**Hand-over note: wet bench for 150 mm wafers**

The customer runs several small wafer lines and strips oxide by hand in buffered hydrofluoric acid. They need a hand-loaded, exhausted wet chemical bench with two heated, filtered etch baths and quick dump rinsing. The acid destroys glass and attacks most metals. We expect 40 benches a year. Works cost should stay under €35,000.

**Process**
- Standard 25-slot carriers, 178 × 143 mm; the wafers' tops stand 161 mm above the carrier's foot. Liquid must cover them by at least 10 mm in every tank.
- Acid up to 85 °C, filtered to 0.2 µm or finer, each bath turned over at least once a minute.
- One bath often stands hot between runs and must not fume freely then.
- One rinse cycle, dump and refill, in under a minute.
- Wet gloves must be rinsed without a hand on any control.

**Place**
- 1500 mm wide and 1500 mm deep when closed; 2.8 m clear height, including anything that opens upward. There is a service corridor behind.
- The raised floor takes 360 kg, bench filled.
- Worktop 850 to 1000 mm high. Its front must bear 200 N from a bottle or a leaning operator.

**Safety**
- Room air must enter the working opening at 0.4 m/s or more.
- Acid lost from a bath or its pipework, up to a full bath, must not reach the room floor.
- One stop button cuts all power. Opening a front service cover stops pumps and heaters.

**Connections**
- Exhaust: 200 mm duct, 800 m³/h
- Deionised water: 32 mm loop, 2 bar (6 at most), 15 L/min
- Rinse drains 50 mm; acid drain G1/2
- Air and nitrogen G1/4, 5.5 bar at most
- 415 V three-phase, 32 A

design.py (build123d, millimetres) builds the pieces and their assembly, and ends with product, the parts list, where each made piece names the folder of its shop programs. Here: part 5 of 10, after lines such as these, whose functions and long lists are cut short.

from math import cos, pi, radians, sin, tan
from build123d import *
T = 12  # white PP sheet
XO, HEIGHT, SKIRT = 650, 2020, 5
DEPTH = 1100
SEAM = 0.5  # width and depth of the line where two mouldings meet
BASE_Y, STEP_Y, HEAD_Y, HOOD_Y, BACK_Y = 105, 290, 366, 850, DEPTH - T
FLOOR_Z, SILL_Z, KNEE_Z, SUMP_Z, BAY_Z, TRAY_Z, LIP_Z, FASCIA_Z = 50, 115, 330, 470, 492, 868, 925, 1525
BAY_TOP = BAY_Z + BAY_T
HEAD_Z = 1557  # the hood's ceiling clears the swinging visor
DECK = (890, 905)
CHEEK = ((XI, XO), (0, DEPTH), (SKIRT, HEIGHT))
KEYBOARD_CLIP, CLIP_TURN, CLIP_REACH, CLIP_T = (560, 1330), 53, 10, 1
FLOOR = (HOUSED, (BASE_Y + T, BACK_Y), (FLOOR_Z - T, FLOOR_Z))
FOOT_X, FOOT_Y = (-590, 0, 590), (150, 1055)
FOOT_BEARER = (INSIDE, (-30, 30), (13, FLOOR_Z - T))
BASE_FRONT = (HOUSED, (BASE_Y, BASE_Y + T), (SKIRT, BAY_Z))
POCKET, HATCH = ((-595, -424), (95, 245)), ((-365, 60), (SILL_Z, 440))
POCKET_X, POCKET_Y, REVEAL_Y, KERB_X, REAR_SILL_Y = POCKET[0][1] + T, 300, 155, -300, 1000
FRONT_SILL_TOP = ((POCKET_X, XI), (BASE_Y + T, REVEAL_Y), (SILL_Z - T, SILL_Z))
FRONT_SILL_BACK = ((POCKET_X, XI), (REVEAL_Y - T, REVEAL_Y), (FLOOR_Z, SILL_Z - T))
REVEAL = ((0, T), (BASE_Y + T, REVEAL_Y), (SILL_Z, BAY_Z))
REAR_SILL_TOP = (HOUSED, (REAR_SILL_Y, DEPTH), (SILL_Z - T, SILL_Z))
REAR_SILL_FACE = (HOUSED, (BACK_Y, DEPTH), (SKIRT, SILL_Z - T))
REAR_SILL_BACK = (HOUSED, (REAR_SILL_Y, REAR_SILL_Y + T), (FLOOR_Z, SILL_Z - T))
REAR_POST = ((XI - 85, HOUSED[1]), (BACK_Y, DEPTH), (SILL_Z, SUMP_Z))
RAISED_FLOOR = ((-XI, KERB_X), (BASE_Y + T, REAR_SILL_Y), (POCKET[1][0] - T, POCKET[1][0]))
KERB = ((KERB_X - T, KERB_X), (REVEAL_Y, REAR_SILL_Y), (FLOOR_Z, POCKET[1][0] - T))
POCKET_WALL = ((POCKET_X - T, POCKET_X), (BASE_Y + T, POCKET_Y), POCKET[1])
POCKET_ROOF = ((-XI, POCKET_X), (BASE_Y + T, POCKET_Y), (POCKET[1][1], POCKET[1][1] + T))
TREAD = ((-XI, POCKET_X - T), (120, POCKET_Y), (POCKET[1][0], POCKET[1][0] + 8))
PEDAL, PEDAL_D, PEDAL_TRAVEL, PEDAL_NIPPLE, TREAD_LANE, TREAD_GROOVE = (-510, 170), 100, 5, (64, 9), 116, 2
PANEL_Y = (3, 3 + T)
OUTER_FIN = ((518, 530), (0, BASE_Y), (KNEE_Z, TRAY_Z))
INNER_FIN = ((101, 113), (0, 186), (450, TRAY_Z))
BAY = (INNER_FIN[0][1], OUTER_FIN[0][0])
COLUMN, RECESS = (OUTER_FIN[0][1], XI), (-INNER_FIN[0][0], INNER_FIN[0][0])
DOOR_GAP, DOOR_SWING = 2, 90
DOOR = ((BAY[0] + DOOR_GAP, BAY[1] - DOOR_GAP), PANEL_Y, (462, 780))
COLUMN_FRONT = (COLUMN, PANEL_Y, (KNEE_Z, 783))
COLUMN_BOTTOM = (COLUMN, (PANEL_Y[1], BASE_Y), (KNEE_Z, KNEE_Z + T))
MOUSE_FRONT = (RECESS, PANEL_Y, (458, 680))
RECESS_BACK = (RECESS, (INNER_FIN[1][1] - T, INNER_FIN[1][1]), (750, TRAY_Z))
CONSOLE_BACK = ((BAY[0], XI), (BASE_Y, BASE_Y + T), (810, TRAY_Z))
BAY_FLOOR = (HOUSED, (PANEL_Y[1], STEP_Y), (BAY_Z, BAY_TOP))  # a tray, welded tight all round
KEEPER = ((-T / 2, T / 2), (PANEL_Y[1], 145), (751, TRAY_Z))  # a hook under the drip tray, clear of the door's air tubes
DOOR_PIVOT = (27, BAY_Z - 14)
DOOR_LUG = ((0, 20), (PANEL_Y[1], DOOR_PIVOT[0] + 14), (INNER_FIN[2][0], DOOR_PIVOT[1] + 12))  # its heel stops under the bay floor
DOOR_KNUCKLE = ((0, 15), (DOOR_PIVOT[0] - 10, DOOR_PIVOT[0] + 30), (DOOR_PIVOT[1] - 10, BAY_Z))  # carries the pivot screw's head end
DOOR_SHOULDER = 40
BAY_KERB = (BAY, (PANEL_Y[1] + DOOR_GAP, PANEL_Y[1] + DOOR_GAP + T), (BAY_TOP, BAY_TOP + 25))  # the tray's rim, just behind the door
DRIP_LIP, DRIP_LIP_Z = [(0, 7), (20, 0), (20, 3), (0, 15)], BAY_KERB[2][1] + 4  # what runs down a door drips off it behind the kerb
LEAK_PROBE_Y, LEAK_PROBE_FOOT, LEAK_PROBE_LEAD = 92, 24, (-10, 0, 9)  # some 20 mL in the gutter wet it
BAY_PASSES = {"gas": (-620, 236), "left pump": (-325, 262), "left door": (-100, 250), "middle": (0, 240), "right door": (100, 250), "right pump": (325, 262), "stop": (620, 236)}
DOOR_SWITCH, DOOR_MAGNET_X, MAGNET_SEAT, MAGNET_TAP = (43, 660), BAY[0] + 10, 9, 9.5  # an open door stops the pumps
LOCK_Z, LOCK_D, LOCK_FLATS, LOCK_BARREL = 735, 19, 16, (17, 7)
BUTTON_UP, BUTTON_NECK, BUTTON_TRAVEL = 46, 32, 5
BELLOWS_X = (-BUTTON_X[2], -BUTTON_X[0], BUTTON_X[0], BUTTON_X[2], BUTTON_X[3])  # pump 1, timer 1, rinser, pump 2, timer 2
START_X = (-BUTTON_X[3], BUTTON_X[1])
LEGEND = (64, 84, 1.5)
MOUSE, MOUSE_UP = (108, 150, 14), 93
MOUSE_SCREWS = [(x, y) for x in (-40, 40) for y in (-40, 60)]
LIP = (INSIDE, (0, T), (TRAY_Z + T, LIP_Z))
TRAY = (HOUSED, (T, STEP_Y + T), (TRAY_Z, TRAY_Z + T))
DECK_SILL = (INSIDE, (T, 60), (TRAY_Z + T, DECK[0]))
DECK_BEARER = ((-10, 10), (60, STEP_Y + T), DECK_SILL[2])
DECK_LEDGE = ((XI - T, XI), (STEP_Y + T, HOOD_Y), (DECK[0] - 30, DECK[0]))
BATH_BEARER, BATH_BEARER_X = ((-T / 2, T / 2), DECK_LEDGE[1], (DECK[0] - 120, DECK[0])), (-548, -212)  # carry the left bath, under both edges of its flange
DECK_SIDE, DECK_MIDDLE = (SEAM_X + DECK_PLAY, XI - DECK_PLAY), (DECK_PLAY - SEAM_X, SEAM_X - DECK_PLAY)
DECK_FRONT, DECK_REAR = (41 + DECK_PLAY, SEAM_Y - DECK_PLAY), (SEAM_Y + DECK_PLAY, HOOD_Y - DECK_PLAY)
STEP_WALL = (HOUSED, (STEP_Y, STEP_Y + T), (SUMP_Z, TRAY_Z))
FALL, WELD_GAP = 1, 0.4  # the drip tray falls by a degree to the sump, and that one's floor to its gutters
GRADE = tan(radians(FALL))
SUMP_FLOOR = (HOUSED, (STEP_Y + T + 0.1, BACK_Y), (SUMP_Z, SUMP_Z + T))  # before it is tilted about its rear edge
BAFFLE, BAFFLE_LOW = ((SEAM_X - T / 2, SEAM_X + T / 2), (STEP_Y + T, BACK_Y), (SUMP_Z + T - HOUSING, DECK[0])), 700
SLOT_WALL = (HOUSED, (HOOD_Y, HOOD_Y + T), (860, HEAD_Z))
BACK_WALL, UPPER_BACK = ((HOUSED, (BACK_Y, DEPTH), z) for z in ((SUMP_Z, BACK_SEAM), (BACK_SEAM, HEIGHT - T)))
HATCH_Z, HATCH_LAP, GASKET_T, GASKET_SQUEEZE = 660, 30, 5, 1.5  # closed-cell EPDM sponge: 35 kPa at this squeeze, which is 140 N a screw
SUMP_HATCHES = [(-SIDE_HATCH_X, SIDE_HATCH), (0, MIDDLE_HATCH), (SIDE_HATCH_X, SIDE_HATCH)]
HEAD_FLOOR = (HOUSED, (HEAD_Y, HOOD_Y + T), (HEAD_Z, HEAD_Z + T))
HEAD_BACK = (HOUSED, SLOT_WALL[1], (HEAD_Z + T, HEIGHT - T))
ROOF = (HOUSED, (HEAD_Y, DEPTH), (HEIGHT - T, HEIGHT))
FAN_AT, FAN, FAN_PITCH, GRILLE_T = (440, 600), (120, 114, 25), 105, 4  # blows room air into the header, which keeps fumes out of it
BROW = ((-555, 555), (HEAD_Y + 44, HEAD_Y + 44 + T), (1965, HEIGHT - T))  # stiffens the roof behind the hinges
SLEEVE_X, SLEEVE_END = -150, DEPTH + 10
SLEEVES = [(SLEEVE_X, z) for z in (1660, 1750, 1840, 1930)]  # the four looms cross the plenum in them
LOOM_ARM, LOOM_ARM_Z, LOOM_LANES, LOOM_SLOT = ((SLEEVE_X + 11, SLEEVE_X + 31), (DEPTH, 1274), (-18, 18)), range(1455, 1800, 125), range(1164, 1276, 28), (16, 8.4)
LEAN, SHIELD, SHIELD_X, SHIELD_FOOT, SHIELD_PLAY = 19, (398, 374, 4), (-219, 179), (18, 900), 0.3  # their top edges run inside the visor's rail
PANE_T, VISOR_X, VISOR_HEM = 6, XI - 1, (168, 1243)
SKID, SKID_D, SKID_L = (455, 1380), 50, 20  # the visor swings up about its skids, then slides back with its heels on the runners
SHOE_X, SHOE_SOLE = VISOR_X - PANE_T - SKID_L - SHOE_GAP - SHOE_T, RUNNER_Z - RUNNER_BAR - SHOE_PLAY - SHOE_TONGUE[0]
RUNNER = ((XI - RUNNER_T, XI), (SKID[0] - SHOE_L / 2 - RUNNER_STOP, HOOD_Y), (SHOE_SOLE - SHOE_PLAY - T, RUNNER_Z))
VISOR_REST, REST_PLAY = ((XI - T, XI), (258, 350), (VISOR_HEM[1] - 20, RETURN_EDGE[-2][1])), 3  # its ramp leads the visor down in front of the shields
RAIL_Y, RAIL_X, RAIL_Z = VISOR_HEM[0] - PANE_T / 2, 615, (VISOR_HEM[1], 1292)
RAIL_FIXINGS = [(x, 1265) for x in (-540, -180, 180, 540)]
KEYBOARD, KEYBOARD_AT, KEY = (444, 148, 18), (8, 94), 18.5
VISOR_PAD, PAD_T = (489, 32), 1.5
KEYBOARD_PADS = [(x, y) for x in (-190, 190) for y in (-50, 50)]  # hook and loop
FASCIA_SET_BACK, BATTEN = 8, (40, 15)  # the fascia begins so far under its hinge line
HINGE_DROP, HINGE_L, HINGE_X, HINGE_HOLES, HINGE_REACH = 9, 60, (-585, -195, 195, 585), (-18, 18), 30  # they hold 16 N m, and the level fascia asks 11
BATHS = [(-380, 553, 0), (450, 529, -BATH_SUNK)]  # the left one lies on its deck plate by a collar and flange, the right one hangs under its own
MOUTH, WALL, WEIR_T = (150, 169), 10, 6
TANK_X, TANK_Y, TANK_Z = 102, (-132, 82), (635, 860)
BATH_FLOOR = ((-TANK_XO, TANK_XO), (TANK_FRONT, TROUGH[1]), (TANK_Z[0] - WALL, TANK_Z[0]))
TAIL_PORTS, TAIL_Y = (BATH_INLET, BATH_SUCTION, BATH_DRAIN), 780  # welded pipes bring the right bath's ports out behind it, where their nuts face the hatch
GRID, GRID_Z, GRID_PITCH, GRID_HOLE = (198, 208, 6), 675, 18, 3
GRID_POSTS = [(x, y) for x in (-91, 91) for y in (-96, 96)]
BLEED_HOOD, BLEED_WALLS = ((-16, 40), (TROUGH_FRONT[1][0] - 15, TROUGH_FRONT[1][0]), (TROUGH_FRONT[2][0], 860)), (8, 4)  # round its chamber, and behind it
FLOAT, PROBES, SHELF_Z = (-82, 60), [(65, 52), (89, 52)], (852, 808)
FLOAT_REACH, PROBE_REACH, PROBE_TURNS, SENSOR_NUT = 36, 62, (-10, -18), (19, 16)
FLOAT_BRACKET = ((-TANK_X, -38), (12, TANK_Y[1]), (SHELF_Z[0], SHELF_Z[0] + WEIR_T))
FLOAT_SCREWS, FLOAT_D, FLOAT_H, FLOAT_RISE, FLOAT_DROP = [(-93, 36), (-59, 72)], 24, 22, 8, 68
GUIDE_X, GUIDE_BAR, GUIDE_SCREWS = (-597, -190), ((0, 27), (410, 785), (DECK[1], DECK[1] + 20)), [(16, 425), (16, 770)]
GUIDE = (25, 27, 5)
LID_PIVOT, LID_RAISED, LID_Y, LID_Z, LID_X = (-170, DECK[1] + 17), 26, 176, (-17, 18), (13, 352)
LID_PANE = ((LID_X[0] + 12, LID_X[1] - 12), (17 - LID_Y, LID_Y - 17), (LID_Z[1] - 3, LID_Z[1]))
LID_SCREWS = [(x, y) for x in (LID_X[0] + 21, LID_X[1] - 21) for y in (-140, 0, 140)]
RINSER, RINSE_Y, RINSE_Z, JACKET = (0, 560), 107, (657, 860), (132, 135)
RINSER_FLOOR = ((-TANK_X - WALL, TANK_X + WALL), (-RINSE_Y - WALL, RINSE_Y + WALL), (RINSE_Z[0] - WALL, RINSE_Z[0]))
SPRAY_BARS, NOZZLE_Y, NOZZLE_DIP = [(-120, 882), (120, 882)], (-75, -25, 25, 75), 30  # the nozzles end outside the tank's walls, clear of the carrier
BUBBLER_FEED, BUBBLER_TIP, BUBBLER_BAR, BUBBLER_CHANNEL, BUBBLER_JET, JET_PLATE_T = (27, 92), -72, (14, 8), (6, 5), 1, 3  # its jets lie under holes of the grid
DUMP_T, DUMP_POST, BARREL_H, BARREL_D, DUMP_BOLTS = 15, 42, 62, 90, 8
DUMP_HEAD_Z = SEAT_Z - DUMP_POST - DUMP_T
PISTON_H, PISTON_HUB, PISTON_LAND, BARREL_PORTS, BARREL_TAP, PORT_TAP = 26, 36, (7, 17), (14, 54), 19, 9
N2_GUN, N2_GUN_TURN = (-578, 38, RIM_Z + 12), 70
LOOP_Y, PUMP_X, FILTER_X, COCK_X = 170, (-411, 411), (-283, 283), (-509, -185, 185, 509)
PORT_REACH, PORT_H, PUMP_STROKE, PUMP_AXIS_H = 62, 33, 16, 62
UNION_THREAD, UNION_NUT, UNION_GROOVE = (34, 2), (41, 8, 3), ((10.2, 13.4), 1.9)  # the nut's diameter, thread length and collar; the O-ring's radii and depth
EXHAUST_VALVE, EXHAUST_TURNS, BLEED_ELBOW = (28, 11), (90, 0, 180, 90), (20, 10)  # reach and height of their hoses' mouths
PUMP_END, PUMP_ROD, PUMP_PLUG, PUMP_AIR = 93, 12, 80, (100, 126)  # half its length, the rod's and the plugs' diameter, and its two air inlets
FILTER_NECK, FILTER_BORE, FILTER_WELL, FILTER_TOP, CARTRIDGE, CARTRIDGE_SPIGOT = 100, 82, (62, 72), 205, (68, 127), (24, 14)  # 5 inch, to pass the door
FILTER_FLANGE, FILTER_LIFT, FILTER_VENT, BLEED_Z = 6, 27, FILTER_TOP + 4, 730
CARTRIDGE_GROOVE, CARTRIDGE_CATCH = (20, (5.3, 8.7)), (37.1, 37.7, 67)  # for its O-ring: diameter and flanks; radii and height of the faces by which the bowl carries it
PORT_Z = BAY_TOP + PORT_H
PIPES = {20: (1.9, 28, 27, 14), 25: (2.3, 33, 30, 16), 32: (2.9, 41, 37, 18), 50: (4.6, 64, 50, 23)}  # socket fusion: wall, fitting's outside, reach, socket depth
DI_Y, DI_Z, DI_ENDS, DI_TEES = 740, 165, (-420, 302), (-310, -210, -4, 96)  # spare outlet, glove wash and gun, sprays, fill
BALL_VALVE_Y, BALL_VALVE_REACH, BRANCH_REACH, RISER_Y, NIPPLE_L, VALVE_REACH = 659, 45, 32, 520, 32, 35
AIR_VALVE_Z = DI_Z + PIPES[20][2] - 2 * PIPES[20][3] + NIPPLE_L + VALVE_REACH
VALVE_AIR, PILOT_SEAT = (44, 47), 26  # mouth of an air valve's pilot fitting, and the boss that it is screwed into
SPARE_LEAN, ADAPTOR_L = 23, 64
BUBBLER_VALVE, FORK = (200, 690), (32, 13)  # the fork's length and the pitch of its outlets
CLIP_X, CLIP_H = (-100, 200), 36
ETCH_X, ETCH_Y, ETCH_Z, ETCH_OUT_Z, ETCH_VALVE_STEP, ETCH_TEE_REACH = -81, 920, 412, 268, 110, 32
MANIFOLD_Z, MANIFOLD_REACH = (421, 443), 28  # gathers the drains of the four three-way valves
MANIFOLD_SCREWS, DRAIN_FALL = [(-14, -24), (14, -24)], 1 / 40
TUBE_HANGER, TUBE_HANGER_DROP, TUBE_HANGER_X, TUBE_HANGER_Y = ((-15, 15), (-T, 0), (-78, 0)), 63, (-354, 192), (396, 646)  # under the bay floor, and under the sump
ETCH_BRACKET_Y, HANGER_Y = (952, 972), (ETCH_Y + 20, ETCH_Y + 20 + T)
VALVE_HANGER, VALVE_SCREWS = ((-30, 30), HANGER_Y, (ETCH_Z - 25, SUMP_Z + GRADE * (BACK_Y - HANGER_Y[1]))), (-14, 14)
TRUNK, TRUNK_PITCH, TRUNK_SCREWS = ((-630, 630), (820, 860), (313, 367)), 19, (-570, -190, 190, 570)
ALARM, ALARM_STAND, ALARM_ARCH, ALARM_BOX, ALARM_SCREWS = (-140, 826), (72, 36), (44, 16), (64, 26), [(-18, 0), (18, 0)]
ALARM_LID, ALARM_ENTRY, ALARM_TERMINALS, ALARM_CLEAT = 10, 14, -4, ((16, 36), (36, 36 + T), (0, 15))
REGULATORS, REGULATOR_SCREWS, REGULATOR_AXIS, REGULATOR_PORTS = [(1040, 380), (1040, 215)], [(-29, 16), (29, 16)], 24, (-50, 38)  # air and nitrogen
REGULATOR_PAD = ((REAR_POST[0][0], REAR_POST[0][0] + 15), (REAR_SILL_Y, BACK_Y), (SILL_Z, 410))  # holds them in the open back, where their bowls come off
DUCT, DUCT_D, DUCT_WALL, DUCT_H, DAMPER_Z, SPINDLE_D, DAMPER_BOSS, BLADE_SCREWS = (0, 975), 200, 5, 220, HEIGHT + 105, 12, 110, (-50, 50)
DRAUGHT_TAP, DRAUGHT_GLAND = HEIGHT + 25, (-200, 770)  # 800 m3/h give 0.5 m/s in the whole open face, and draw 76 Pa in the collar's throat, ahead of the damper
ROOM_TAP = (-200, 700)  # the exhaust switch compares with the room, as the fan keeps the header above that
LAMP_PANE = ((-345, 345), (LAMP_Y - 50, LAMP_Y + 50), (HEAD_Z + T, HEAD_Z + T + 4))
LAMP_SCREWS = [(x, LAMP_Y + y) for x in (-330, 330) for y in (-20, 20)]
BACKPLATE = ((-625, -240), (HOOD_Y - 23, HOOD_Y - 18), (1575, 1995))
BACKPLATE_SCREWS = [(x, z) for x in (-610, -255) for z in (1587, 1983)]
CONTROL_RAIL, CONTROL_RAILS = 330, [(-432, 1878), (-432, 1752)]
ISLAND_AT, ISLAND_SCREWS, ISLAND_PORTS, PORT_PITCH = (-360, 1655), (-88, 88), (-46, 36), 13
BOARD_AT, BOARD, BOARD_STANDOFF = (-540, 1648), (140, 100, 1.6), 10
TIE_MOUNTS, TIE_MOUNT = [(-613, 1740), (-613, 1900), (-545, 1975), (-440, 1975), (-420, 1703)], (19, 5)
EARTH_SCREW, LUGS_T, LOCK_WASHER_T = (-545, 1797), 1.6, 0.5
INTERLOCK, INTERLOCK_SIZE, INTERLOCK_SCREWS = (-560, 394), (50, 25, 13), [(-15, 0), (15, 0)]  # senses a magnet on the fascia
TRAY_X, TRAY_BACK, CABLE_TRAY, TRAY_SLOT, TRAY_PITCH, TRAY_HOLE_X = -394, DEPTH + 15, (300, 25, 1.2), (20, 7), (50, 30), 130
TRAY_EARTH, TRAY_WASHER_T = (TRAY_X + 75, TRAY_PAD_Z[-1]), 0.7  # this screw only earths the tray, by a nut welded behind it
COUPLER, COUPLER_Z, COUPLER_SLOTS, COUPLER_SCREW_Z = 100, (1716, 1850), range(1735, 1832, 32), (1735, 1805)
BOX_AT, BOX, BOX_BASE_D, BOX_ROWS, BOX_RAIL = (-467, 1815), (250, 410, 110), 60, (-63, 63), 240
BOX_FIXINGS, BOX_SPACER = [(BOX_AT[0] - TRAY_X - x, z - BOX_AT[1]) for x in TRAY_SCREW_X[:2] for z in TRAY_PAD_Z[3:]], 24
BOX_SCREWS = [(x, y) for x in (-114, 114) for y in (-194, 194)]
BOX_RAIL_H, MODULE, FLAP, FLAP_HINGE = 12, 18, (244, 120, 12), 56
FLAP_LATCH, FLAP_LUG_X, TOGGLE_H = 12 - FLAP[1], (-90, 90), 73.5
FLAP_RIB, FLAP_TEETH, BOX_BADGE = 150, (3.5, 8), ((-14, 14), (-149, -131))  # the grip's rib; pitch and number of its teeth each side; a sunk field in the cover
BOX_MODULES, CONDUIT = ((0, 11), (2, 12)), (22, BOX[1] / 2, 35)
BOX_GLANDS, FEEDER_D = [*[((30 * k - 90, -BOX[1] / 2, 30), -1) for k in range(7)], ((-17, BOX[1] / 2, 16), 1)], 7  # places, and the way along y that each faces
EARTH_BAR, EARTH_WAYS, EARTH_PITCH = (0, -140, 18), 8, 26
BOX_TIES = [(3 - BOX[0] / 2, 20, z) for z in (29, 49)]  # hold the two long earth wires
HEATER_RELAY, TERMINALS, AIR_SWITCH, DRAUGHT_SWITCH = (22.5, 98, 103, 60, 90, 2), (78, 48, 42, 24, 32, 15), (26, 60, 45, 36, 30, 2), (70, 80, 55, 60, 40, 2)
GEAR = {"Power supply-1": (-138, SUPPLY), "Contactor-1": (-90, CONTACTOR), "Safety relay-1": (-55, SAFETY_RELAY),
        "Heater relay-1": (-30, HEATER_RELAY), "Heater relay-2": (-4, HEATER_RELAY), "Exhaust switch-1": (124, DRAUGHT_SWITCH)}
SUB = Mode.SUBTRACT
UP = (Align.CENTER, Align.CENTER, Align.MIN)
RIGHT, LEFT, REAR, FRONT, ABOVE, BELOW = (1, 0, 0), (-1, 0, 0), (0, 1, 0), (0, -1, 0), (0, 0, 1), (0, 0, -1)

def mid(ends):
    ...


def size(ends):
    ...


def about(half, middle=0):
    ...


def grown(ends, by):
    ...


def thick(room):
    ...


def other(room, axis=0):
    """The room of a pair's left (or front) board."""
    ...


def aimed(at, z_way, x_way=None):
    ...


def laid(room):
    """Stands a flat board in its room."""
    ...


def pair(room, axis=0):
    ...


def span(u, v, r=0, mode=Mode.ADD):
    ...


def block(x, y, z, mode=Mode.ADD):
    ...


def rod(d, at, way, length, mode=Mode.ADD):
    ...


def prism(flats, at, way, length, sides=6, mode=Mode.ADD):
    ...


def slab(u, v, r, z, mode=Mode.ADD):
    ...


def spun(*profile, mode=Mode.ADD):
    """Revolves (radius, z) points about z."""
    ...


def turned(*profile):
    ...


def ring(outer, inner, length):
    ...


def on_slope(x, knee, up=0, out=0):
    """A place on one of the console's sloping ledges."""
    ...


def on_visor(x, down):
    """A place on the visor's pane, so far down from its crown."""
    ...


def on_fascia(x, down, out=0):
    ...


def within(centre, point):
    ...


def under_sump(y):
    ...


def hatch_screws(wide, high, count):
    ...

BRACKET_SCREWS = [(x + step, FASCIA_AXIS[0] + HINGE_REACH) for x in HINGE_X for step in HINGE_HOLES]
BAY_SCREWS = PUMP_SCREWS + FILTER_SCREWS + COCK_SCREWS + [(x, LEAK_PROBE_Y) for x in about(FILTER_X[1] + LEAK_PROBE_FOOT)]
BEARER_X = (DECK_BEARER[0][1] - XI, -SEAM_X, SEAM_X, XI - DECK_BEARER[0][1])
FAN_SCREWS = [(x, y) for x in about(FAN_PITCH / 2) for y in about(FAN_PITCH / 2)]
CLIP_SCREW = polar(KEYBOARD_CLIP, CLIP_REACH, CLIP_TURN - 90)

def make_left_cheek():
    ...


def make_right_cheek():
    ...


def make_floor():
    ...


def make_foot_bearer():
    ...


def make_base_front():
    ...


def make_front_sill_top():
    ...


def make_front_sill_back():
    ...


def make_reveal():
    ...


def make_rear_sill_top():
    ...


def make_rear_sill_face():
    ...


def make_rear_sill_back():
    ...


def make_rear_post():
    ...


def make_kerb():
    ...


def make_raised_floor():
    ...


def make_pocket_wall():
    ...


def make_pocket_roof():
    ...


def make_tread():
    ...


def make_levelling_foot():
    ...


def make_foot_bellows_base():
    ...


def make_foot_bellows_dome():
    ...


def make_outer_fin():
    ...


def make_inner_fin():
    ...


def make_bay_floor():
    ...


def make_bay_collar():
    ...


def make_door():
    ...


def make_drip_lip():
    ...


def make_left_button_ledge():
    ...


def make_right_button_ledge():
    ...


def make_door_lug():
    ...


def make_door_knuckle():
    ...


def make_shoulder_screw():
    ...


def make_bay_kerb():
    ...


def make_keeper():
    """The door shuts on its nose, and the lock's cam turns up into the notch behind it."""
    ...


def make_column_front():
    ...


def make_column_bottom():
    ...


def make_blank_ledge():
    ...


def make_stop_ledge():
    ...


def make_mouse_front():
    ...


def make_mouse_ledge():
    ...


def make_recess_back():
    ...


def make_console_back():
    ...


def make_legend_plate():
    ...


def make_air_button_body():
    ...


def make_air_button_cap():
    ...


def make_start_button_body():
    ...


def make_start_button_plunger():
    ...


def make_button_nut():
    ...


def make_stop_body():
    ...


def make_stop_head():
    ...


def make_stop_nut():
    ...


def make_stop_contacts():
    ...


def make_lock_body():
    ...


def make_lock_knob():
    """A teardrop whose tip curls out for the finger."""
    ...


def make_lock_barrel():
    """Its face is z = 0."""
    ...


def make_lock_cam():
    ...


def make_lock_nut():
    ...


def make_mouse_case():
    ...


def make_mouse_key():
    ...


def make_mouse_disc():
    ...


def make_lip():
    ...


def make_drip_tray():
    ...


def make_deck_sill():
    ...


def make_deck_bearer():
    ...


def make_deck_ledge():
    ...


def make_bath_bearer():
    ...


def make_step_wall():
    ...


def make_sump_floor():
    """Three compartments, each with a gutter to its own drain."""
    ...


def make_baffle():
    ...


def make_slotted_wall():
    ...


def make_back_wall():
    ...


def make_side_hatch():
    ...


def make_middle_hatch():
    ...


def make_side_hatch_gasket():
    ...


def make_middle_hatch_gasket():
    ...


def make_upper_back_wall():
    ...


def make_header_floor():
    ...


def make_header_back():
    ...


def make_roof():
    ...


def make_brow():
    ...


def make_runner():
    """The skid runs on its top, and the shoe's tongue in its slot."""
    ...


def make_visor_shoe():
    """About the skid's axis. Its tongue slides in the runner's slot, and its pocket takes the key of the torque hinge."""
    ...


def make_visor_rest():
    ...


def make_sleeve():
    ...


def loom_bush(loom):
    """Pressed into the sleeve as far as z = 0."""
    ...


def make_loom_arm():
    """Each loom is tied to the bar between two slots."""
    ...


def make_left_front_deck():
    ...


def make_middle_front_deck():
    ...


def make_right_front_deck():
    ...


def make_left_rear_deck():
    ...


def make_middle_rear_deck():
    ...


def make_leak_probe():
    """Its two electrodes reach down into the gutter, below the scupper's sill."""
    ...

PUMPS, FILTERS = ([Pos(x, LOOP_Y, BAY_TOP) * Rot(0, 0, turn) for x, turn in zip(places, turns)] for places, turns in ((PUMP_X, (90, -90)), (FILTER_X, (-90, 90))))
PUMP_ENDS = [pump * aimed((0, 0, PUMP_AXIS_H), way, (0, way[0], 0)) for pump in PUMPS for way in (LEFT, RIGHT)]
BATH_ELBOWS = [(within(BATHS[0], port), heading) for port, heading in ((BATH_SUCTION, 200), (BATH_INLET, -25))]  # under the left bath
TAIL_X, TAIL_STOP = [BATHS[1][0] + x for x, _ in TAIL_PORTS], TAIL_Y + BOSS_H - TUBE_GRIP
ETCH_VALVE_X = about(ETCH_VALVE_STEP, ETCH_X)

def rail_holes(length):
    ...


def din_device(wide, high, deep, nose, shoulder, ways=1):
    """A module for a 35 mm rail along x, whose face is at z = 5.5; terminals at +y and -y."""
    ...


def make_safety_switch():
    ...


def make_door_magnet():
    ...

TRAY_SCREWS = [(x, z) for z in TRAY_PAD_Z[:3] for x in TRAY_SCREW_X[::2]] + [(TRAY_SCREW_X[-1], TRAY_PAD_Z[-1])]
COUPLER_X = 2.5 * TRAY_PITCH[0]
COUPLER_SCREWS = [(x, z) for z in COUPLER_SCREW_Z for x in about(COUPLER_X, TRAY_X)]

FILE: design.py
def make_tray_coupler():
    """An angle that lies in the tray's corner; x as for the tray."""
    wide, flange, t = CABLE_TRAY
    with BuildPart() as part:
        with BuildSketch(Plane.XZ):
            span(about(wide / 2 - t), (0, 2 * flange), 2 * t)
            span(about(wide / 2 - 2 * t), (t, 2 * flange), t, SUB)
            span((-wide, COUPLER - wide / 2), (0, flange - t), mode=Mode.INTERSECT)
        extrude(amount=-size(COUPLER_Z))
        with BuildSketch():
            with Locations(*[(-COUPLER_X, z - COUPLER_Z[0]) for z in COUPLER_SLOTS]):
                SlotOverall(*TRAY_SLOT, rotation=90)
        extrude(amount=t, mode=SUB)
        for k in range(4):
            rod(TRAY_SLOT[1], (-wide / 2, size(COUPLER_Z) * (k + 0.5) / 4, flange / 2), RIGHT, 2 * t, SUB)
    return part.part


def make_box_spacer():
    return ring(20, 6.6, BOX_SPACER)


def make_box_base():
    u, v = about(BOX[0] / 2), about(BOX[1] / 2)
    with BuildPart() as part:
        slab(u, v, 10, (0, BOX_BASE_D))
        slab(grown(u, -3), grown(v, -3), 7, (3, BOX_BASE_D), SUB)
        for p in BOX_SCREWS:
            rod(18, (*p, 0), ABOVE, BOX_BASE_D)
            rod(6, (*p, BOX_BASE_D), BELOW, 20, SUB)
        for y in BOX_ROWS:
            block(about(BOX_RAIL / 2), about(12, y), (0, BOX_RAIL_H))
            for x in rail_holes(BOX_RAIL):
                rod(4, (x, y, BOX_RAIL_H), BELOW, 9, SUB)
        for p in BOX_FIXINGS:
            rod(6.6, (*p, 0), ABOVE, 3, SUB)
        for d, at, way in ((25, CONDUIT, FRONT), *[(16, at, (0, -side, 0)) for at, side in BOX_GLANDS]):
            rod(d + 8, at, way, T)
            rod(d, at, way, T, SUB)
    return part.part


def make_earth_bar():
    """Its face is z = 0."""
    with BuildPart() as part:
        block(about(EARTH_WAYS * EARTH_PITCH / 2), about(5), (3 - EARTH_BAR[2], 0))
        with GridLocations(EARTH_PITCH, 0, EARTH_WAYS, 1):
            Hole(2.75, 10)
    return part.part


def make_box_cover():
    u, v, deep = about(BOX[0] / 2), about(BOX[1] / 2), BOX[2]
    seat, panel = deep - FLAP[2], BOX_RAIL_H + 68
    bays = (about(FLAP[0] / 2 + 0.5), about(BOX_ROWS[1] + FLAP[1] / 2 + 4))
    with BuildPart() as part:
        slab(u, v, 10, (BOX_BASE_D, deep))
        fillet(part.edges().group_by(Axis.Z)[-1], 2)
        slab(grown(u, -3), grown(bays[1], 3), 2, (BOX_BASE_D, panel - 3), SUB)
        for ends in ((bays[1][1] + 3, v[1] - 22), (v[0] + 22, bays[1][0] - 3)):
            block(grown(u, -3), ends, (BOX_BASE_D, deep - 3), SUB)
        slab(*bays, 3, (seat, deep), SUB)
        for y, fitted in zip(BOX_ROWS, BOX_MODULES):
            for z, wide, high in ((panel, 110, about(27, y)), (seat, 116, about(46, y - 2))):
                with BuildSketch(Plane.XY.offset(z)):
                    span(about(wide), high)
            loft(ruled=True, mode=SUB)
            block(about(6 * MODULE + 0.5), about(23, y), (panel - 1, panel), SUB)  # blanks close the spare ways
            with Locations((0, y, panel - 1)), GridLocations(MODULE, 0, 11, 1):
                Box(SEAM, 46, 2 * SEAM, mode=SUB)
            block(grown([(k - 6) * MODULE for k in fitted], 0.5), about(23, y), (BOX_BASE_D, panel), SUB)
            rod(3.2, (-BOX[0], y + FLAP_HINGE, deep - 5), RIGHT, 2 * BOX[0], SUB)
        slab(*BOX_BADGE, 2, (deep - SEAM, deep), SUB)
        for p in BOX_SCREWS:
            rod(6.6, (*p, BOX_BASE_D), ABOVE, deep, SUB)
            rod(17, (*p, deep), BELOW, 5, SUB)
    return part.part

def make_box_flap():
    """About its hinge pins; it hangs toward -y."""
    wide, high, deep = FLAP
    with BuildPart() as part:
        slab(about(wide / 2), (4 - high, -4), 3, (5 - deep, 5))
        slab(about(wide / 2 - 3), (7 - high, -7), 2, (5 - deep, 3), SUB)
        rod(9, (-wide / 2 + 4, 0, 0), RIGHT, wide - 8)
        rod(3, (-BOX[0] / 2 + 0.5, 0, 0), RIGHT, BOX[0] - 1)
        slab(about(38), (6 - high, 22 - high), 5, (5, 8))
        block(about(FLAP_RIB / 2), (5 - high, 8 - high), (5, 6.5))
        with Locations(*[(x, FLAP_LATCH, 8) for x in about(20)]), GridLocations(FLAP_TEETH[0], 0, FLAP_TEETH[1], 1):
            Box(1.5, 4, 1, align=UP)
        block(about(7), (-14, -5), (5, 5 + SEAM))
        for x in FLAP_LUG_X:
            block(about(4, x), (-12, -5), (3, 7))
    return part.part


def make_flap_latch():
    with BuildPart() as part:
        spun((0, 0), (6, 0), (6, 2), (4.5, 3), (0, 3))
        block(about(4), about(0.6), (1.5, 3), SUB)
    return part.part


def make_flap_gasket():
    with BuildPart() as part:
        with BuildSketch() as bead:
            span(about(118.5), (-56, 48))
            span(about(39), (-60, -38), mode=SUB)
            fillet(bead.vertices(), 4)
            offset(amount=-2, mode=SUB)
        extrude(amount=2)
    return part.part


def make_cover_screw():
    with BuildPart() as part:
        spun((0, -60), (3, -60), (3, 0), (8, 0), (8, 5), (0, 5))
        block(about(6), about(1.2), (2, 5), SUB)
    return part.part


def make_conduit():
    return turned((8, -10), (12.5, -10), (12.5, 0), (16, 0), (16, 40), (10.5, 62), (10.5, 150), (8, 150))


# ---- Screws
def pan_screw(d, length):
    head, high = {3: (5.6, 2.4), 4: (8, 3.1), 5: (9.5, 3.7), 6: (12, 4.6)}[d]
    with BuildPart() as part:
        spun((0, -length), (d / 2, -length), (d / 2, 0), (head / 2, 0), (head / 2, 0.45 * high), (0.3 * head, high), (0, high))
        block(about(0.25 * head), about(0.1 * d), (high / 2, high), SUB)
        block(about(0.1 * d), about(0.25 * head), (high / 2, high), SUB)
    return part.part


def slotted_screw(d, length):
    with BuildPart() as part:
        spun((0, -length), (d / 2, -length), (d / 2, 0), (d, 0), (d, 0.6 * d), (0, 0.6 * d))
        fillet(part.edges().sort_by(Axis.Z)[-1], 0.3 * d)
        block(about(0.13 * d), about(d), (0.3 * d, d), SUB)
    return part.part


def sunk_screw(d, length):
    with BuildPart() as part:
        spun((0, -length), (d / 2, -length), (d / 2, -0.62 * d), (1.12 * d, 0), (0, 0))
        prism(0.6 * d, (0, 0, 0), BELOW, 0.4 * d, mode=SUB)
    return part.part


def cap_screw(d, length):
    head = {6: 10, 8: 13}[d]
    with BuildPart() as part:
        spun((0, -length), (d / 2, -length), (d / 2, 0), (head / 2, 0), (head / 2, d), (0, d))
        prism(0.8 * d, (0, 0, d), BELOW, d / 2, mode=SUB)
    return part.part


# ---- Places of repeated pieces
FLIP = Rot(180, 0, 0)
LID_HINGE = Pos(BATHS[1][0] + LID_PIVOT[0], BATHS[1][1], LID_PIVOT[1])
ON_LID = LID_HINGE * Rot(0, -LID_RAISED, 0)
IN_LEFT_BATH, IN_RIGHT_BATH = map(Pos, BATHS)
ON_SUMP = Pos(0, BACK_Y, SUMP_Z + T) * Rot(-FALL, 0, 0) * Pos(0, -BACK_Y, -SUMP_Z - T)
ON_HATCHES = [aimed((x, DEPTH + GASKET_T - GASKET_SQUEEZE, HATCH_Z), REAR) for x, _ in SUMP_HATCHES]
ON_PROBES = [Pos(bath) * Pos(*p, SHELF_Z[0] + WEIR_T) * Rot(0, 0, turn) for bath in BATHS for p, turn in zip(PROBES, PROBE_TURNS)]
ON_BATH_ELBOWS = [Pos(*at, BATH_FLOOR[2][0]) * Rot(0, 0, heading) for at, heading in BATH_ELBOWS]
ON_TAILS = [aimed((x, TAIL_Y, PORT_Z), REAR) for x in TAIL_X]
ON_TUBE_HANGERS = [*[Pos(ETCH_X, y, under_sump(y)) for y in TUBE_HANGER_Y], *[Pos(x, LOOP_Y, BAY_Z) * Rot(0, 0, -90 if x < 0 else 90) for x in TUBE_HANGER_X]]
ON_UNIONS = [unit * aimed((0, way[1] * PORT_REACH, PORT_H), way) for units in zip(PUMPS, PUMPS, FILTERS) for unit, way in zip(units, (REAR, FRONT, REAR))]
ON_LEAK_PROBES = [Pos(x, LEAK_PROBE_Y, BAY_TOP) * Rot(0, 0, turn) for x, turn in zip(FILTER_X, (180, 0))]
ON_SKIDS = [aimed((way[0] * (PANE_T - VISOR_X), *SKID), way) for way in (RIGHT, LEFT)]
ON_SHOES = [aimed((way[0] * SHOE_X, *SKID), way, (0, way[0], 0)) for way in (LEFT, RIGHT)]
ON_COCKS = [Pos(x, LOOP_Y, BAY_TOP) for x in COCK_X]
ON_EXHAUST_VALVES = [Pos((plug * Pos(0, PUMP_AIR[1] - PUMP_AXIS_H, PUMP_AIR[0])).position) * Rot(0, 0, turn) for plug, turn in zip(PUMP_ENDS, EXHAUST_TURNS)]
ON_BLEEDS = [*[place * aimed((0, 0, FILTER_VENT), ABOVE, FRONT) for place in FILTERS],
             *[Pos(bath) * aimed((0, mid(BLEED_HOOD[1]), BLEED_HOOD[2][0]), BELOW, way) for bath, way in zip(BATHS, (RIGHT, LEFT))]]
ON_DOOR_SWITCHES = [aimed((way[0] * BAY[0], *DOOR_SWITCH), way, ABOVE) for way in (LEFT, RIGHT)]
ON_DOOR_MAGNETS = [aimed((x, PANEL_Y[1], DOOR_SWITCH[1]), REAR, ABOVE) for x in about(DOOR_MAGNET_X)]
ON_KEYBOARD = on_visor(*KEYBOARD_AT) * Pos(0, 0, 2 * PAD_T)
ON_FLOAT_SWITCHES = [Pos(bath) * Pos(*FLOAT, FLOAT_BRACKET[2][1]) for bath in BATHS]
ON_FLOATS = [switch * Pos(0, 0, -FLOAT_DROP) for switch in ON_FLOAT_SWITCHES]
IN_RINSER = Pos(*RINSER)
ON_BARS = [IN_RINSER * aimed((x, -JACKET[1], z), REAR, (-x / abs(x) * cos(radians(NOZZLE_DIP)), 0, -sin(radians(NOZZLE_DIP)))) for x, z in SPRAY_BARS]
ON_LOCKS = [aimed((x, PANEL_Y[0], LOCK_Z), FRONT) for x in about(mid(BAY))]
ON_STOP = on_slope(mid(COLUMN), COLUMN_FRONT[2][1], BUTTON_UP)
ON_MOUSE = on_slope(0, MOUSE_FRONT[2][1], MOUSE_UP)
ON_PEDAL = Pos(*PEDAL, TREAD[2][1]) * Rot(0, 0, 146)
ON_N2_GUN = Pos(N2_GUN) * Rot(0, 0, N2_GUN_TURN)
ON_ALARM_GLAND = aimed((ALARM[0], ALARM[1] + ALARM_BOX[0] / 2, FLOOR_Z + ALARM_STAND[1] + ALARM_ENTRY), REAR)
ON_SPARE = Pos(DI_TEES[0], RISER_Y, DI_Z) * Rot(0, -SPARE_LEAN, 0)
ON_ADAPTORS = [ON_SPARE * aimed(Vector(way) * PIPES[20][2], way) for way in (ABOVE, LEFT)]
HUNG_VALVES = [(x, y, ETCH_Z + GRADE * (ETCH_Y - y)) for x, y in (*[(x, ETCH_Y) for x in ETCH_VALVE_X], BUBBLER_VALVE)]
ON_WATER_VALVES, ON_HUNG_VALVES = [Pos(x, RISER_Y, AIR_VALVE_Z) for x in DI_TEES[1:]], [aimed(p, LEFT, BELOW) for p in HUNG_VALVES]
ON_STEMS = [valve * aimed((0, 0, 0), REAR) for valve in ON_WATER_VALVES + ON_HUNG_VALVES]
ON_BUBBLER_FITTING = IN_RINSER * aimed((*BUBBLER_FEED, RINSER_FLOOR[2][0]), BELOW)
ON_CLIP = aimed((XO, *KEYBOARD_CLIP), RIGHT) * Rot(0, 0, CLIP_TURN)
ON_DRAUGHT_TAP, ON_ROOM_TAP = aimed((DUCT[0], DUCT[1] - DUCT_D / 2, DRAUGHT_TAP), FRONT), aimed((*ROOM_TAP, ROOF[2][0]), BELOW)
ON_SPINDLE = Pos(*DUCT, DAMPER_Z) * Rot(0, 0, 90) * Rot(30, 0, 0)
ON_RAILS = [aimed((x, BACKPLATE[1][0], z), FRONT) for x, z in CONTROL_RAILS]
ON_AIR_SWITCHES = [ON_RAILS[1] * Pos((AIR_SWITCH[0] + 1) * k - 138, 0, 2) for k in range(8)]
ON_ISLAND, ON_BOARD = (aimed((x, BACKPLATE[1][0], z), FRONT) for x, z in (ISLAND_AT, BOARD_AT))
ON_EARTH_LUGS = aimed((EARTH_SCREW[0], BACKPLATE[1][0] - LUGS_T, EARTH_SCREW[1]), FRONT)
ON_REGULATORS = [aimed((REGULATOR_PAD[0][0], *at), LEFT, FRONT) for at in REGULATORS]
ON_FORK = ON_REGULATORS[1] * aimed((REGULATOR_PORTS[1], 0, REGULATOR_AXIS), RIGHT, BELOW)
TRAY_FACE = TRAY_BACK + CABLE_TRAY[2]
ON_TRAY_EARTH = aimed((TRAY_EARTH[0], TRAY_FACE, TRAY_EARTH[1]), REAR)
ON_BOX = aimed((BOX_AT[0], TRAY_FACE + BOX_SPACER, BOX_AT[1]), REAR, LEFT)
ON_FLAPS = [ON_BOX * Pos(0, y + FLAP_HINGE, BOX[2] - 5) for y in BOX_ROWS]
PIVOTS = [(-BAY[1], RIGHT), (-BAY[0], LEFT), (BAY[0], RIGHT), (BAY[1], LEFT)]
TWO_POLES, TRIPS = [(0, 0), (0, 3), (0, 5), (0, 7), (0, 9), (1, 10)], [(0, 2), (1, 2)]  # row and first module
STOP_SUPPLY, STOP_SUPPLY_AT = (2 * MODULE, 85, 44, 45, 44, 2), (1, 0, 2)  # behind the blank beside the main switch


def in_baths(*places):
    return [Pos(*bath) * place for bath in BATHS for place in places]


def sleeve_ends(k):
    x, z = SLEEVES[k]
    return [aimed((x, SLEEVE_END, z), REAR), aimed((x, HOOD_Y, z), FRONT)]


def on_pivots(room, off_fin):
    return [Pos(x + way[0] * (off_fin + thick(room) / 2) - thick(room) / 2, 0) * laid(room) for x, way in PIVOTS]


def on_button(x, out=LEGEND[2]):
    return on_slope(x, DOOR[2][1], BUTTON_UP, out)


def in_track(x):
    return Pos(x, *SHIELD_FOOT) * Rot(90 - LEAN, 0, 0)


def on_rail(row, x):
    return ON_RAILS[row] * Pos(x, 0, 2)


def gear(copy):
    x, device = GEAR[copy]
    return on_rail(0, x) * din_device(*device)


def in_box(row, first, modules, out=0):
    return ON_BOX * Pos((first + modules / 2 - 6) * MODULE, BOX_ROWS[row], BOX_RAIL_H + 2 + out)


def copies(piece, places):
    return [place * piece for place in places]


# Standard parts that serve in several places, by what each is used for
SHARED = {
    "Small mounting screw": {
        "island": [ON_ISLAND * Pos(x, 0, 6) for x in ISLAND_SCREWS],
        "cable clip": [aimed((XO + 2 * CLIP_T, *CLIP_SCREW), RIGHT)],
    },
    "Mounting screw": {
        "backplate": [aimed((x, BACKPLATE[1][0], z), FRONT) for x, z in BACKPLATE_SCREWS],
        "lamp": [Pos(*p, LAMP_PANE[2][1] + 1) for p in LAMP_SCREWS],
        "regulators": [place * Pos(*p, 3) for place in ON_REGULATORS for p in REGULATOR_SCREWS],
        "pipe clips": [Pos(x, DI_Y, DI_Z - CLIP_H + 5) for x in CLIP_X],
        "visor rail": [aimed((x, RAIL_Y + PANE_T, z), REAR) for x, z in RAIL_FIXINGS],
        "hinge leaves": [on_fascia(x, HINGE_REACH, -PANE_T - BATTEN[1] - 3) * FLIP for x, _ in BRACKET_SCREWS],
        "trunking": [Pos(x, mid(TRUNK[1]), TRUNK[2][1] - 2) * FLIP for x in TRUNK_SCREWS],
    },
    "Long mounting screw": {
        "hinge brackets": [Pos(*p, HEIGHT) for p in BRACKET_SCREWS],
        "valves": [aimed((x + step, y - ETCH_Y + HANGER_Y[1], z), REAR) for x, y, z in HUNG_VALVES for step in VALVE_SCREWS],
    },
    "Hat rail screw": {
        "backplate": [rail * Pos(x, 0, 1) for rail in ON_RAILS for x in rail_holes(CONTROL_RAIL)],
        "box": [ON_BOX * Pos(x, y, BOX_RAIL_H + 1) for y in BOX_ROWS for x in rail_holes(BOX_RAIL)],
    },
    "Switch screw": {
        "fascia": [Pos(*within(INTERLOCK, p), HEAD_Z + T + INTERLOCK_SIZE[2]) for p in INTERLOCK_SCREWS],
        "doors": [switch * Pos(*p, INTERLOCK_SIZE[2]) for switch in ON_DOOR_SWITCHES for p in INTERLOCK_SCREWS],
    },
    "Small plastic screw": {
        "lid pane": [ON_LID * Pos(*p, LID_PANE[2][0]) * FLIP for p in LID_SCREWS],
        "damper blade": [ON_SPINDLE * Pos(x, 0, 7) for x in BLADE_SCREWS],
    },
    "Plastic screw": {
        "grids": [grid * Pos(x, y, GRID_Z) for grid in (*in_baths(Pos(0, mid(TANK_Y))), IN_RINSER) for x, y in GRID_POSTS],
        "splash guides": [Pos(x + step, y, GUIDE_BAR[2][1] + GUIDE[2]) for x in GUIDE_X for step, y in GUIDE_SCREWS],
        "visor shoes": [place * FLIP for place in ON_SHOES],
    },
    "Large plastic screw": {
        "pump sets": [Pos(*p, BAY_TOP + 8) for p in BAY_SCREWS],
        "manifold": [aimed((ETCH_X + x, REVEAL_Y + 8, MANIFOLD_Z[0] + z), REAR) for x, z in MANIFOLD_SCREWS],
        "hatches": [place * Pos(*p, PANE_T) for place, (_, hatch) in zip(ON_HATCHES, SUMP_HATCHES) for p in hatch_screws(*hatch)],
    },
    "Tray nut": {
        "earth": [aimed((TRAY_EARTH[0], TRAY_BACK, TRAY_EARTH[1]), FRONT)],
        "couplers": [aimed((x, TRAY_BACK, z), FRONT) for x, z in COUPLER_SCREWS],
    },
    "Lock washer": {
        "earth": [ON_EARTH_LUGS],
        "grille": [Pos(*within(FAN_AT, p), ROOF[2][0] - FAN[2]) * FLIP for p in FAN_SCREWS],
    },
    "Tie mount": {
        "backplate": [aimed((x, BACKPLATE[1][0], z), FRONT) for x, z in TIE_MOUNTS],
        "box": [ON_BOX * aimed(at, RIGHT) for at in BOX_TIES],
    },
    "Air fitting": {
        "dump valve": [IN_RINSER * aimed((0, BARREL_D / 2, DUMP_HEAD_Z - BARREL_H + z), REAR) for z in BARREL_PORTS],
        "draught": [ON_DRAUGHT_TAP, ON_ROOM_TAP],
        "pilots": [valve * aimed((PILOT_SEAT, VALVE_AIR[1], 0), RIGHT) for valve in ON_WATER_VALVES + ON_HUNG_VALVES],
    },
    "Loop seal": {
        "unions": [place * Pos(0, 0, -UNION_GROOVE[1] / 2) for place in ON_UNIONS],
        "cartridges": [place * Pos(0, 0, FILTER_WELL[0] - CARTRIDGE_SPIGOT[1] + mid(CARTRIDGE_GROOVE[1])) for place in FILTERS],
    },
    "Float screw": {
        "floats": in_baths(*[Pos(*p, FLOAT_BRACKET[2][1]) for p in FLOAT_SCREWS]),
        "door magnets": [magnet * Pos(*p, MAGNET_SEAT) for magnet in ON_DOOR_MAGNETS for p in INTERLOCK_SCREWS],
    },
    "Visor pad": {
        "visor": [on_visor(*VISOR_PAD), *[ON_KEYBOARD * Pos(*p, -2 * PAD_T) for p in KEYBOARD_PADS]],
        "keyboard": [ON_KEYBOARD * Pos(*p, -PAD_T) for p in KEYBOARD_PADS],
    },
    "Tray screw": {
        "pads": [aimed((TRAY_X + x, TRAY_FACE, z), REAR) for x, z in TRAY_SCREWS],
        "couplers": [aimed((x, TRAY_FACE + CABLE_TRAY[2], z), REAR) for x, z in COUPLER_SCREWS],
    },
}


def everywhere(name):
    return [place for places in SHARED[name].values() for place in places]


if __name__ == "__main__":
    assembly = Compound(children=[
        laid(FLOOR) * make_floor(),  # Floor-1
        laid(other(CHEEK)) * make_left_cheek(),  # Left cheek-1
        laid(CHEEK) * make_right_cheek(),  # Right cheek-1
        *copies(make_foot_bearer(), [Pos(0, y) * laid(FOOT_BEARER) for y in FOOT_Y]),  # Foot bearer
        *copies(make_levelling_foot(), [Pos(x, y) for y in FOOT_Y for x in FOOT_X]),  # Levelling foot
        laid(BASE_FRONT) * make_base_front(),  # Base front-1
        laid(FRONT_SILL_TOP) * make_front_sill_top(),  # Front sill top-1
        laid(FRONT_SILL_BACK) * make_front_sill_back(),  # Front sill back-1
        *copies(make_reveal(), [Pos(x, 0) * laid(REVEAL) for x in (HATCH[0][0] - T, HATCH[0][1])]),  # Reveal
        laid(REAR_SILL_TOP) * make_rear_sill_top(),  # Rear sill top-1
        laid(REAR_SILL_FACE) * make_rear_sill_face(),  # Rear sill face-1
        laid(REAR_SILL_BACK) * make_rear_sill_back(),  # Rear sill back-1
        *copies(make_rear_post(), pair(REAR_POST)),  # Rear post
        laid(KERB) * make_kerb(),  # Kerb-1
        laid(RAISED_FLOOR) * make_raised_floor(),  # Raised floor-1
        laid(POCKET_WALL) * make_pocket_wall(),  # Pocket wall-1
        laid(POCKET_ROOF) * make_pocket_roof(),  # Pocket roof-1
        laid(TREAD) * make_tread(),  # Tread-1
        ON_PEDAL * make_foot_bellows_base(),  # Foot bellows base-1
        ON_PEDAL * make_foot_bellows_dome(),  # Foot bellows dome-1

        laid(BAY_FLOOR) * make_bay_floor(),  # Bay floor-1
        *copies(make_bay_kerb(), pair(BAY_KERB)),  # Bay kerb
        *copies(make_drip_lip(), [Pos(x, PANEL_Y[1], DRIP_LIP_Z) for x in about(mid(BAY))]),  # Drip lip
        *copies(make_leak_probe(), ON_LEAK_PROBES),  # Leak probe
        *copies(make_bay_collar(), [Pos(*p, BAY_Z) for p in BAY_PASSES.values()]),  # Bay collar

        *copies(make_outer_fin(), pair(OUTER_FIN)),  # Outer fin
        *copies(make_inner_fin(), pair(INNER_FIN)),  # Inner fin
        *copies(make_column_front(), pair(COLUMN_FRONT)),  # Column front
        *copies(make_column_bottom(), pair(COLUMN_BOTTOM)),  # Column bottom
        on_slope(-mid(COLUMN), COLUMN_FRONT[2][1]) * make_blank_ledge(),  # Blank ledge-1
        on_slope(mid(COLUMN), COLUMN_FRONT[2][1]) * make_stop_ledge(),  # Stop ledge-1
        laid(MOUSE_FRONT) * make_mouse_front(),  # Mouse front-1
        on_slope(0, MOUSE_FRONT[2][1]) * make_mouse_ledge(),  # Mouse ledge-1
        laid(RECESS_BACK) * make_recess_back(),  # Recess back-1
        *copies(make_console_back(), pair(CONSOLE_BACK)),  # Console back
        *copies(make_keeper(), [Pos(x, 0) * laid(KEEPER) for x in about(mid(BAY))]),  # Keeper
        *copies(make_door(), pair(DOOR)),  # Door
        *copies(make_door_magnet(), ON_DOOR_MAGNETS),  # Door magnet
        *copies(make_safety_switch(), [*ON_DOOR_SWITCHES, Pos(*INTERLOCK, HEAD_Z + T)]),  # Door switch
        on_slope(-mid(BAY), DOOR[2][1]) * make_left_button_ledge(),  # Left button ledge-1
        on_slope(mid(BAY), DOOR[2][1]) * make_right_button_ledge(),  # Right button ledge-1
        *copies(make_door_lug(), on_pivots(DOOR_LUG, DOOR_GAP)),  # Door lug
        *copies(make_door_knuckle(), on_pivots(DOOR_KNUCKLE, DOOR_SHOULDER - thick(DOOR_KNUCKLE) - DOOR_GAP)),  # Door knuckle
        *copies(make_shoulder_screw(), [aimed((x, *DOOR_PIVOT), way) for x, way in PIVOTS]),  # Door pivot screw
        *copies(make_lock_body(), ON_LOCKS),  # Lock body
        *copies(make_lock_knob(), ON_LOCKS),  # Lock knob
        *copies(make_lock_barrel(), [lock * Pos(0, 0, 16) for lock in ON_LOCKS]),  # Lock barrel
        *copies(make_lock_nut(), [lock * Pos(0, 0, -T) * FLIP for lock in ON_LOCKS]),  # Lock nut
        *copies(make_lock_cam(), [lock * Pos(0, 0, -2 * T - 3.1) for lock in ON_LOCKS]),  # Lock cam
        *copies(make_legend_plate(), [on_button(x, 0) for x in START_X]),  # Red legend plate
        *copies(make_legend_plate(), [on_button(x, 0) for x in (BELLOWS_X[0], BELLOWS_X[3])]),  # Black legend plate
        *copies(make_legend_plate(), [on_button(x, 0) for x in (BELLOWS_X[1], BELLOWS_X[4])]),  # Yellow legend plate
        on_button(BELLOWS_X[2], 0) * make_legend_plate(),  # Blue legend plate-1
        *copies(make_air_button_body(), map(on_button, BELLOWS_X)),  # Air button body
        *copies(make_air_button_cap(), map(on_button, BELLOWS_X)),  # Air button cap
        *copies(make_start_button_body(), map(on_button, START_X)),  # Start button body
        *copies(make_start_button_plunger(), map(on_button, START_X)),  # Start button plunger
        *copies(make_button_nut(), [on_button(x, -T) * FLIP for x in BELLOWS_X + START_X]),  # Button nut
        ON_STOP * make_stop_body(),  # Stop button body-1
        ON_STOP * make_stop_head(),  # Stop button head-1
        ON_STOP * Pos(0, 0, -5) * FLIP * make_stop_nut(),  # Stop button nut-1
        ON_STOP * make_stop_contacts(),  # Stop button contacts-1
        ON_MOUSE * make_mouse_case(),  # Pointer case-1
        *copies(make_mouse_key(), [ON_MOUSE * Pos(0, 0, MOUSE[2]), ON_MOUSE * Pos(0, 0, MOUSE[2] + 3) * Rot(0, 180, 0)]),  # Pointer key
        ON_MOUSE * Pos(0, 10, MOUSE[2]) * make_mouse_disc(),  # Pointer disc-1
        *copies(pan_screw(4, 20), [ON_MOUSE * Pos(x, y, -T) * FLIP for x, y in MOUSE_SCREWS]),  # Pointer screw

        laid(LIP) * make_lip(),  # Lip-1
        laid(TRAY) * make_drip_tray(),  # Drip tray-1
        laid(DECK_SILL) * make_deck_sill(),  # Deck sill-1
        *copies(make_deck_bearer(), [Pos(x, 0) * laid(DECK_BEARER) for x in BEARER_X]),  # Deck bearer
        *copies(make_deck_ledge(), pair(DECK_LEDGE)),  # Deck ledge
        *copies(make_bath_bearer(), [Pos(x, 0) * laid(BATH_BEARER) for x in BATH_BEARER_X]),  # Bath bearer
        laid(STEP_WALL) * make_step_wall(),  # Step wall-1
        ON_SUMP * laid(SUMP_FLOOR) * make_sump_floor(),  # Sump floor-1
        *copies(make_baffle(), pair(BAFFLE)),  # Baffle
        laid(SLOT_WALL) * make_slotted_wall(),  # Slotted wall-1
        laid(BACK_WALL) * make_back_wall(),  # Back wall-1
        *copies(make_side_hatch_gasket(), [hatch * Pos(0, 0, -GASKET_T) for hatch in ON_HATCHES[::2]]),  # Side hatch gasket
        ON_HATCHES[1] * Pos(0, 0, -GASKET_T) * make_middle_hatch_gasket(),  # Middle hatch gasket-1
        *copies(make_side_hatch(), ON_HATCHES[::2]),  # Side hatch
        ON_HATCHES[1] * make_middle_hatch(),  # Middle hatch-1
        laid(UPPER_BACK) * make_upper_back_wall(),  # Upper back wall-1
        laid(HEAD_FLOOR) * make_header_floor(),  # Header floor-1
        laid(HEAD_BACK) * make_header_back(),  # Header back-1
        laid(ROOF) * make_roof(),  # Roof-1
        laid(BROW) * make_brow(),  # Brow-1
        *copies(make_runner(), pair(RUNNER)),  # Runner
        *copies(make_visor_shoe(), ON_SHOES),  # Visor shoe
        *copies(make_visor_rest(), pair(VISOR_REST)),  # Visor rest
        *copies(make_sleeve(), [aimed((x, HOOD_Y, z), REAR) for x, z in SLEEVES]),  # Sleeve
        *copies(loom_bush("Air"), sleeve_ends(0)),  # Air loom bush
        *copies(loom_bush("Button"), sleeve_ends(1)),  # Button loom bush
        *copies(loom_bush("Signal"), sleeve_ends(2)),  # Signal loom bush
        *copies(loom_bush("Mains"), sleeve_ends(3)),  # Mains loom bush
        *copies(make_loom_arm(), [Pos(0, 0, z) * laid(LOOM_ARM) for z in LOOM_ARM_Z]),  # Loom arm
        laid(other((DECK_SIDE, DECK_FRONT, DECK))) * make_left_front_deck(),  # Left front deck-1
        laid((DECK_MIDDLE, DECK_FRONT, DECK)) * make_middle_front_deck(),  # Middle front deck-1
        laid((DECK_SIDE, DECK_FRONT, DECK)) * make_right_front_deck(),  # Right front deck-1
        laid(other((DECK_SIDE, DECK_REAR, DECK))) * make_left_rear_deck(),  # Left rear deck-1
        laid((DECK_MIDDLE, DECK_REAR, DECK)) * make_middle_rear_deck(),  # Middle rear deck-1
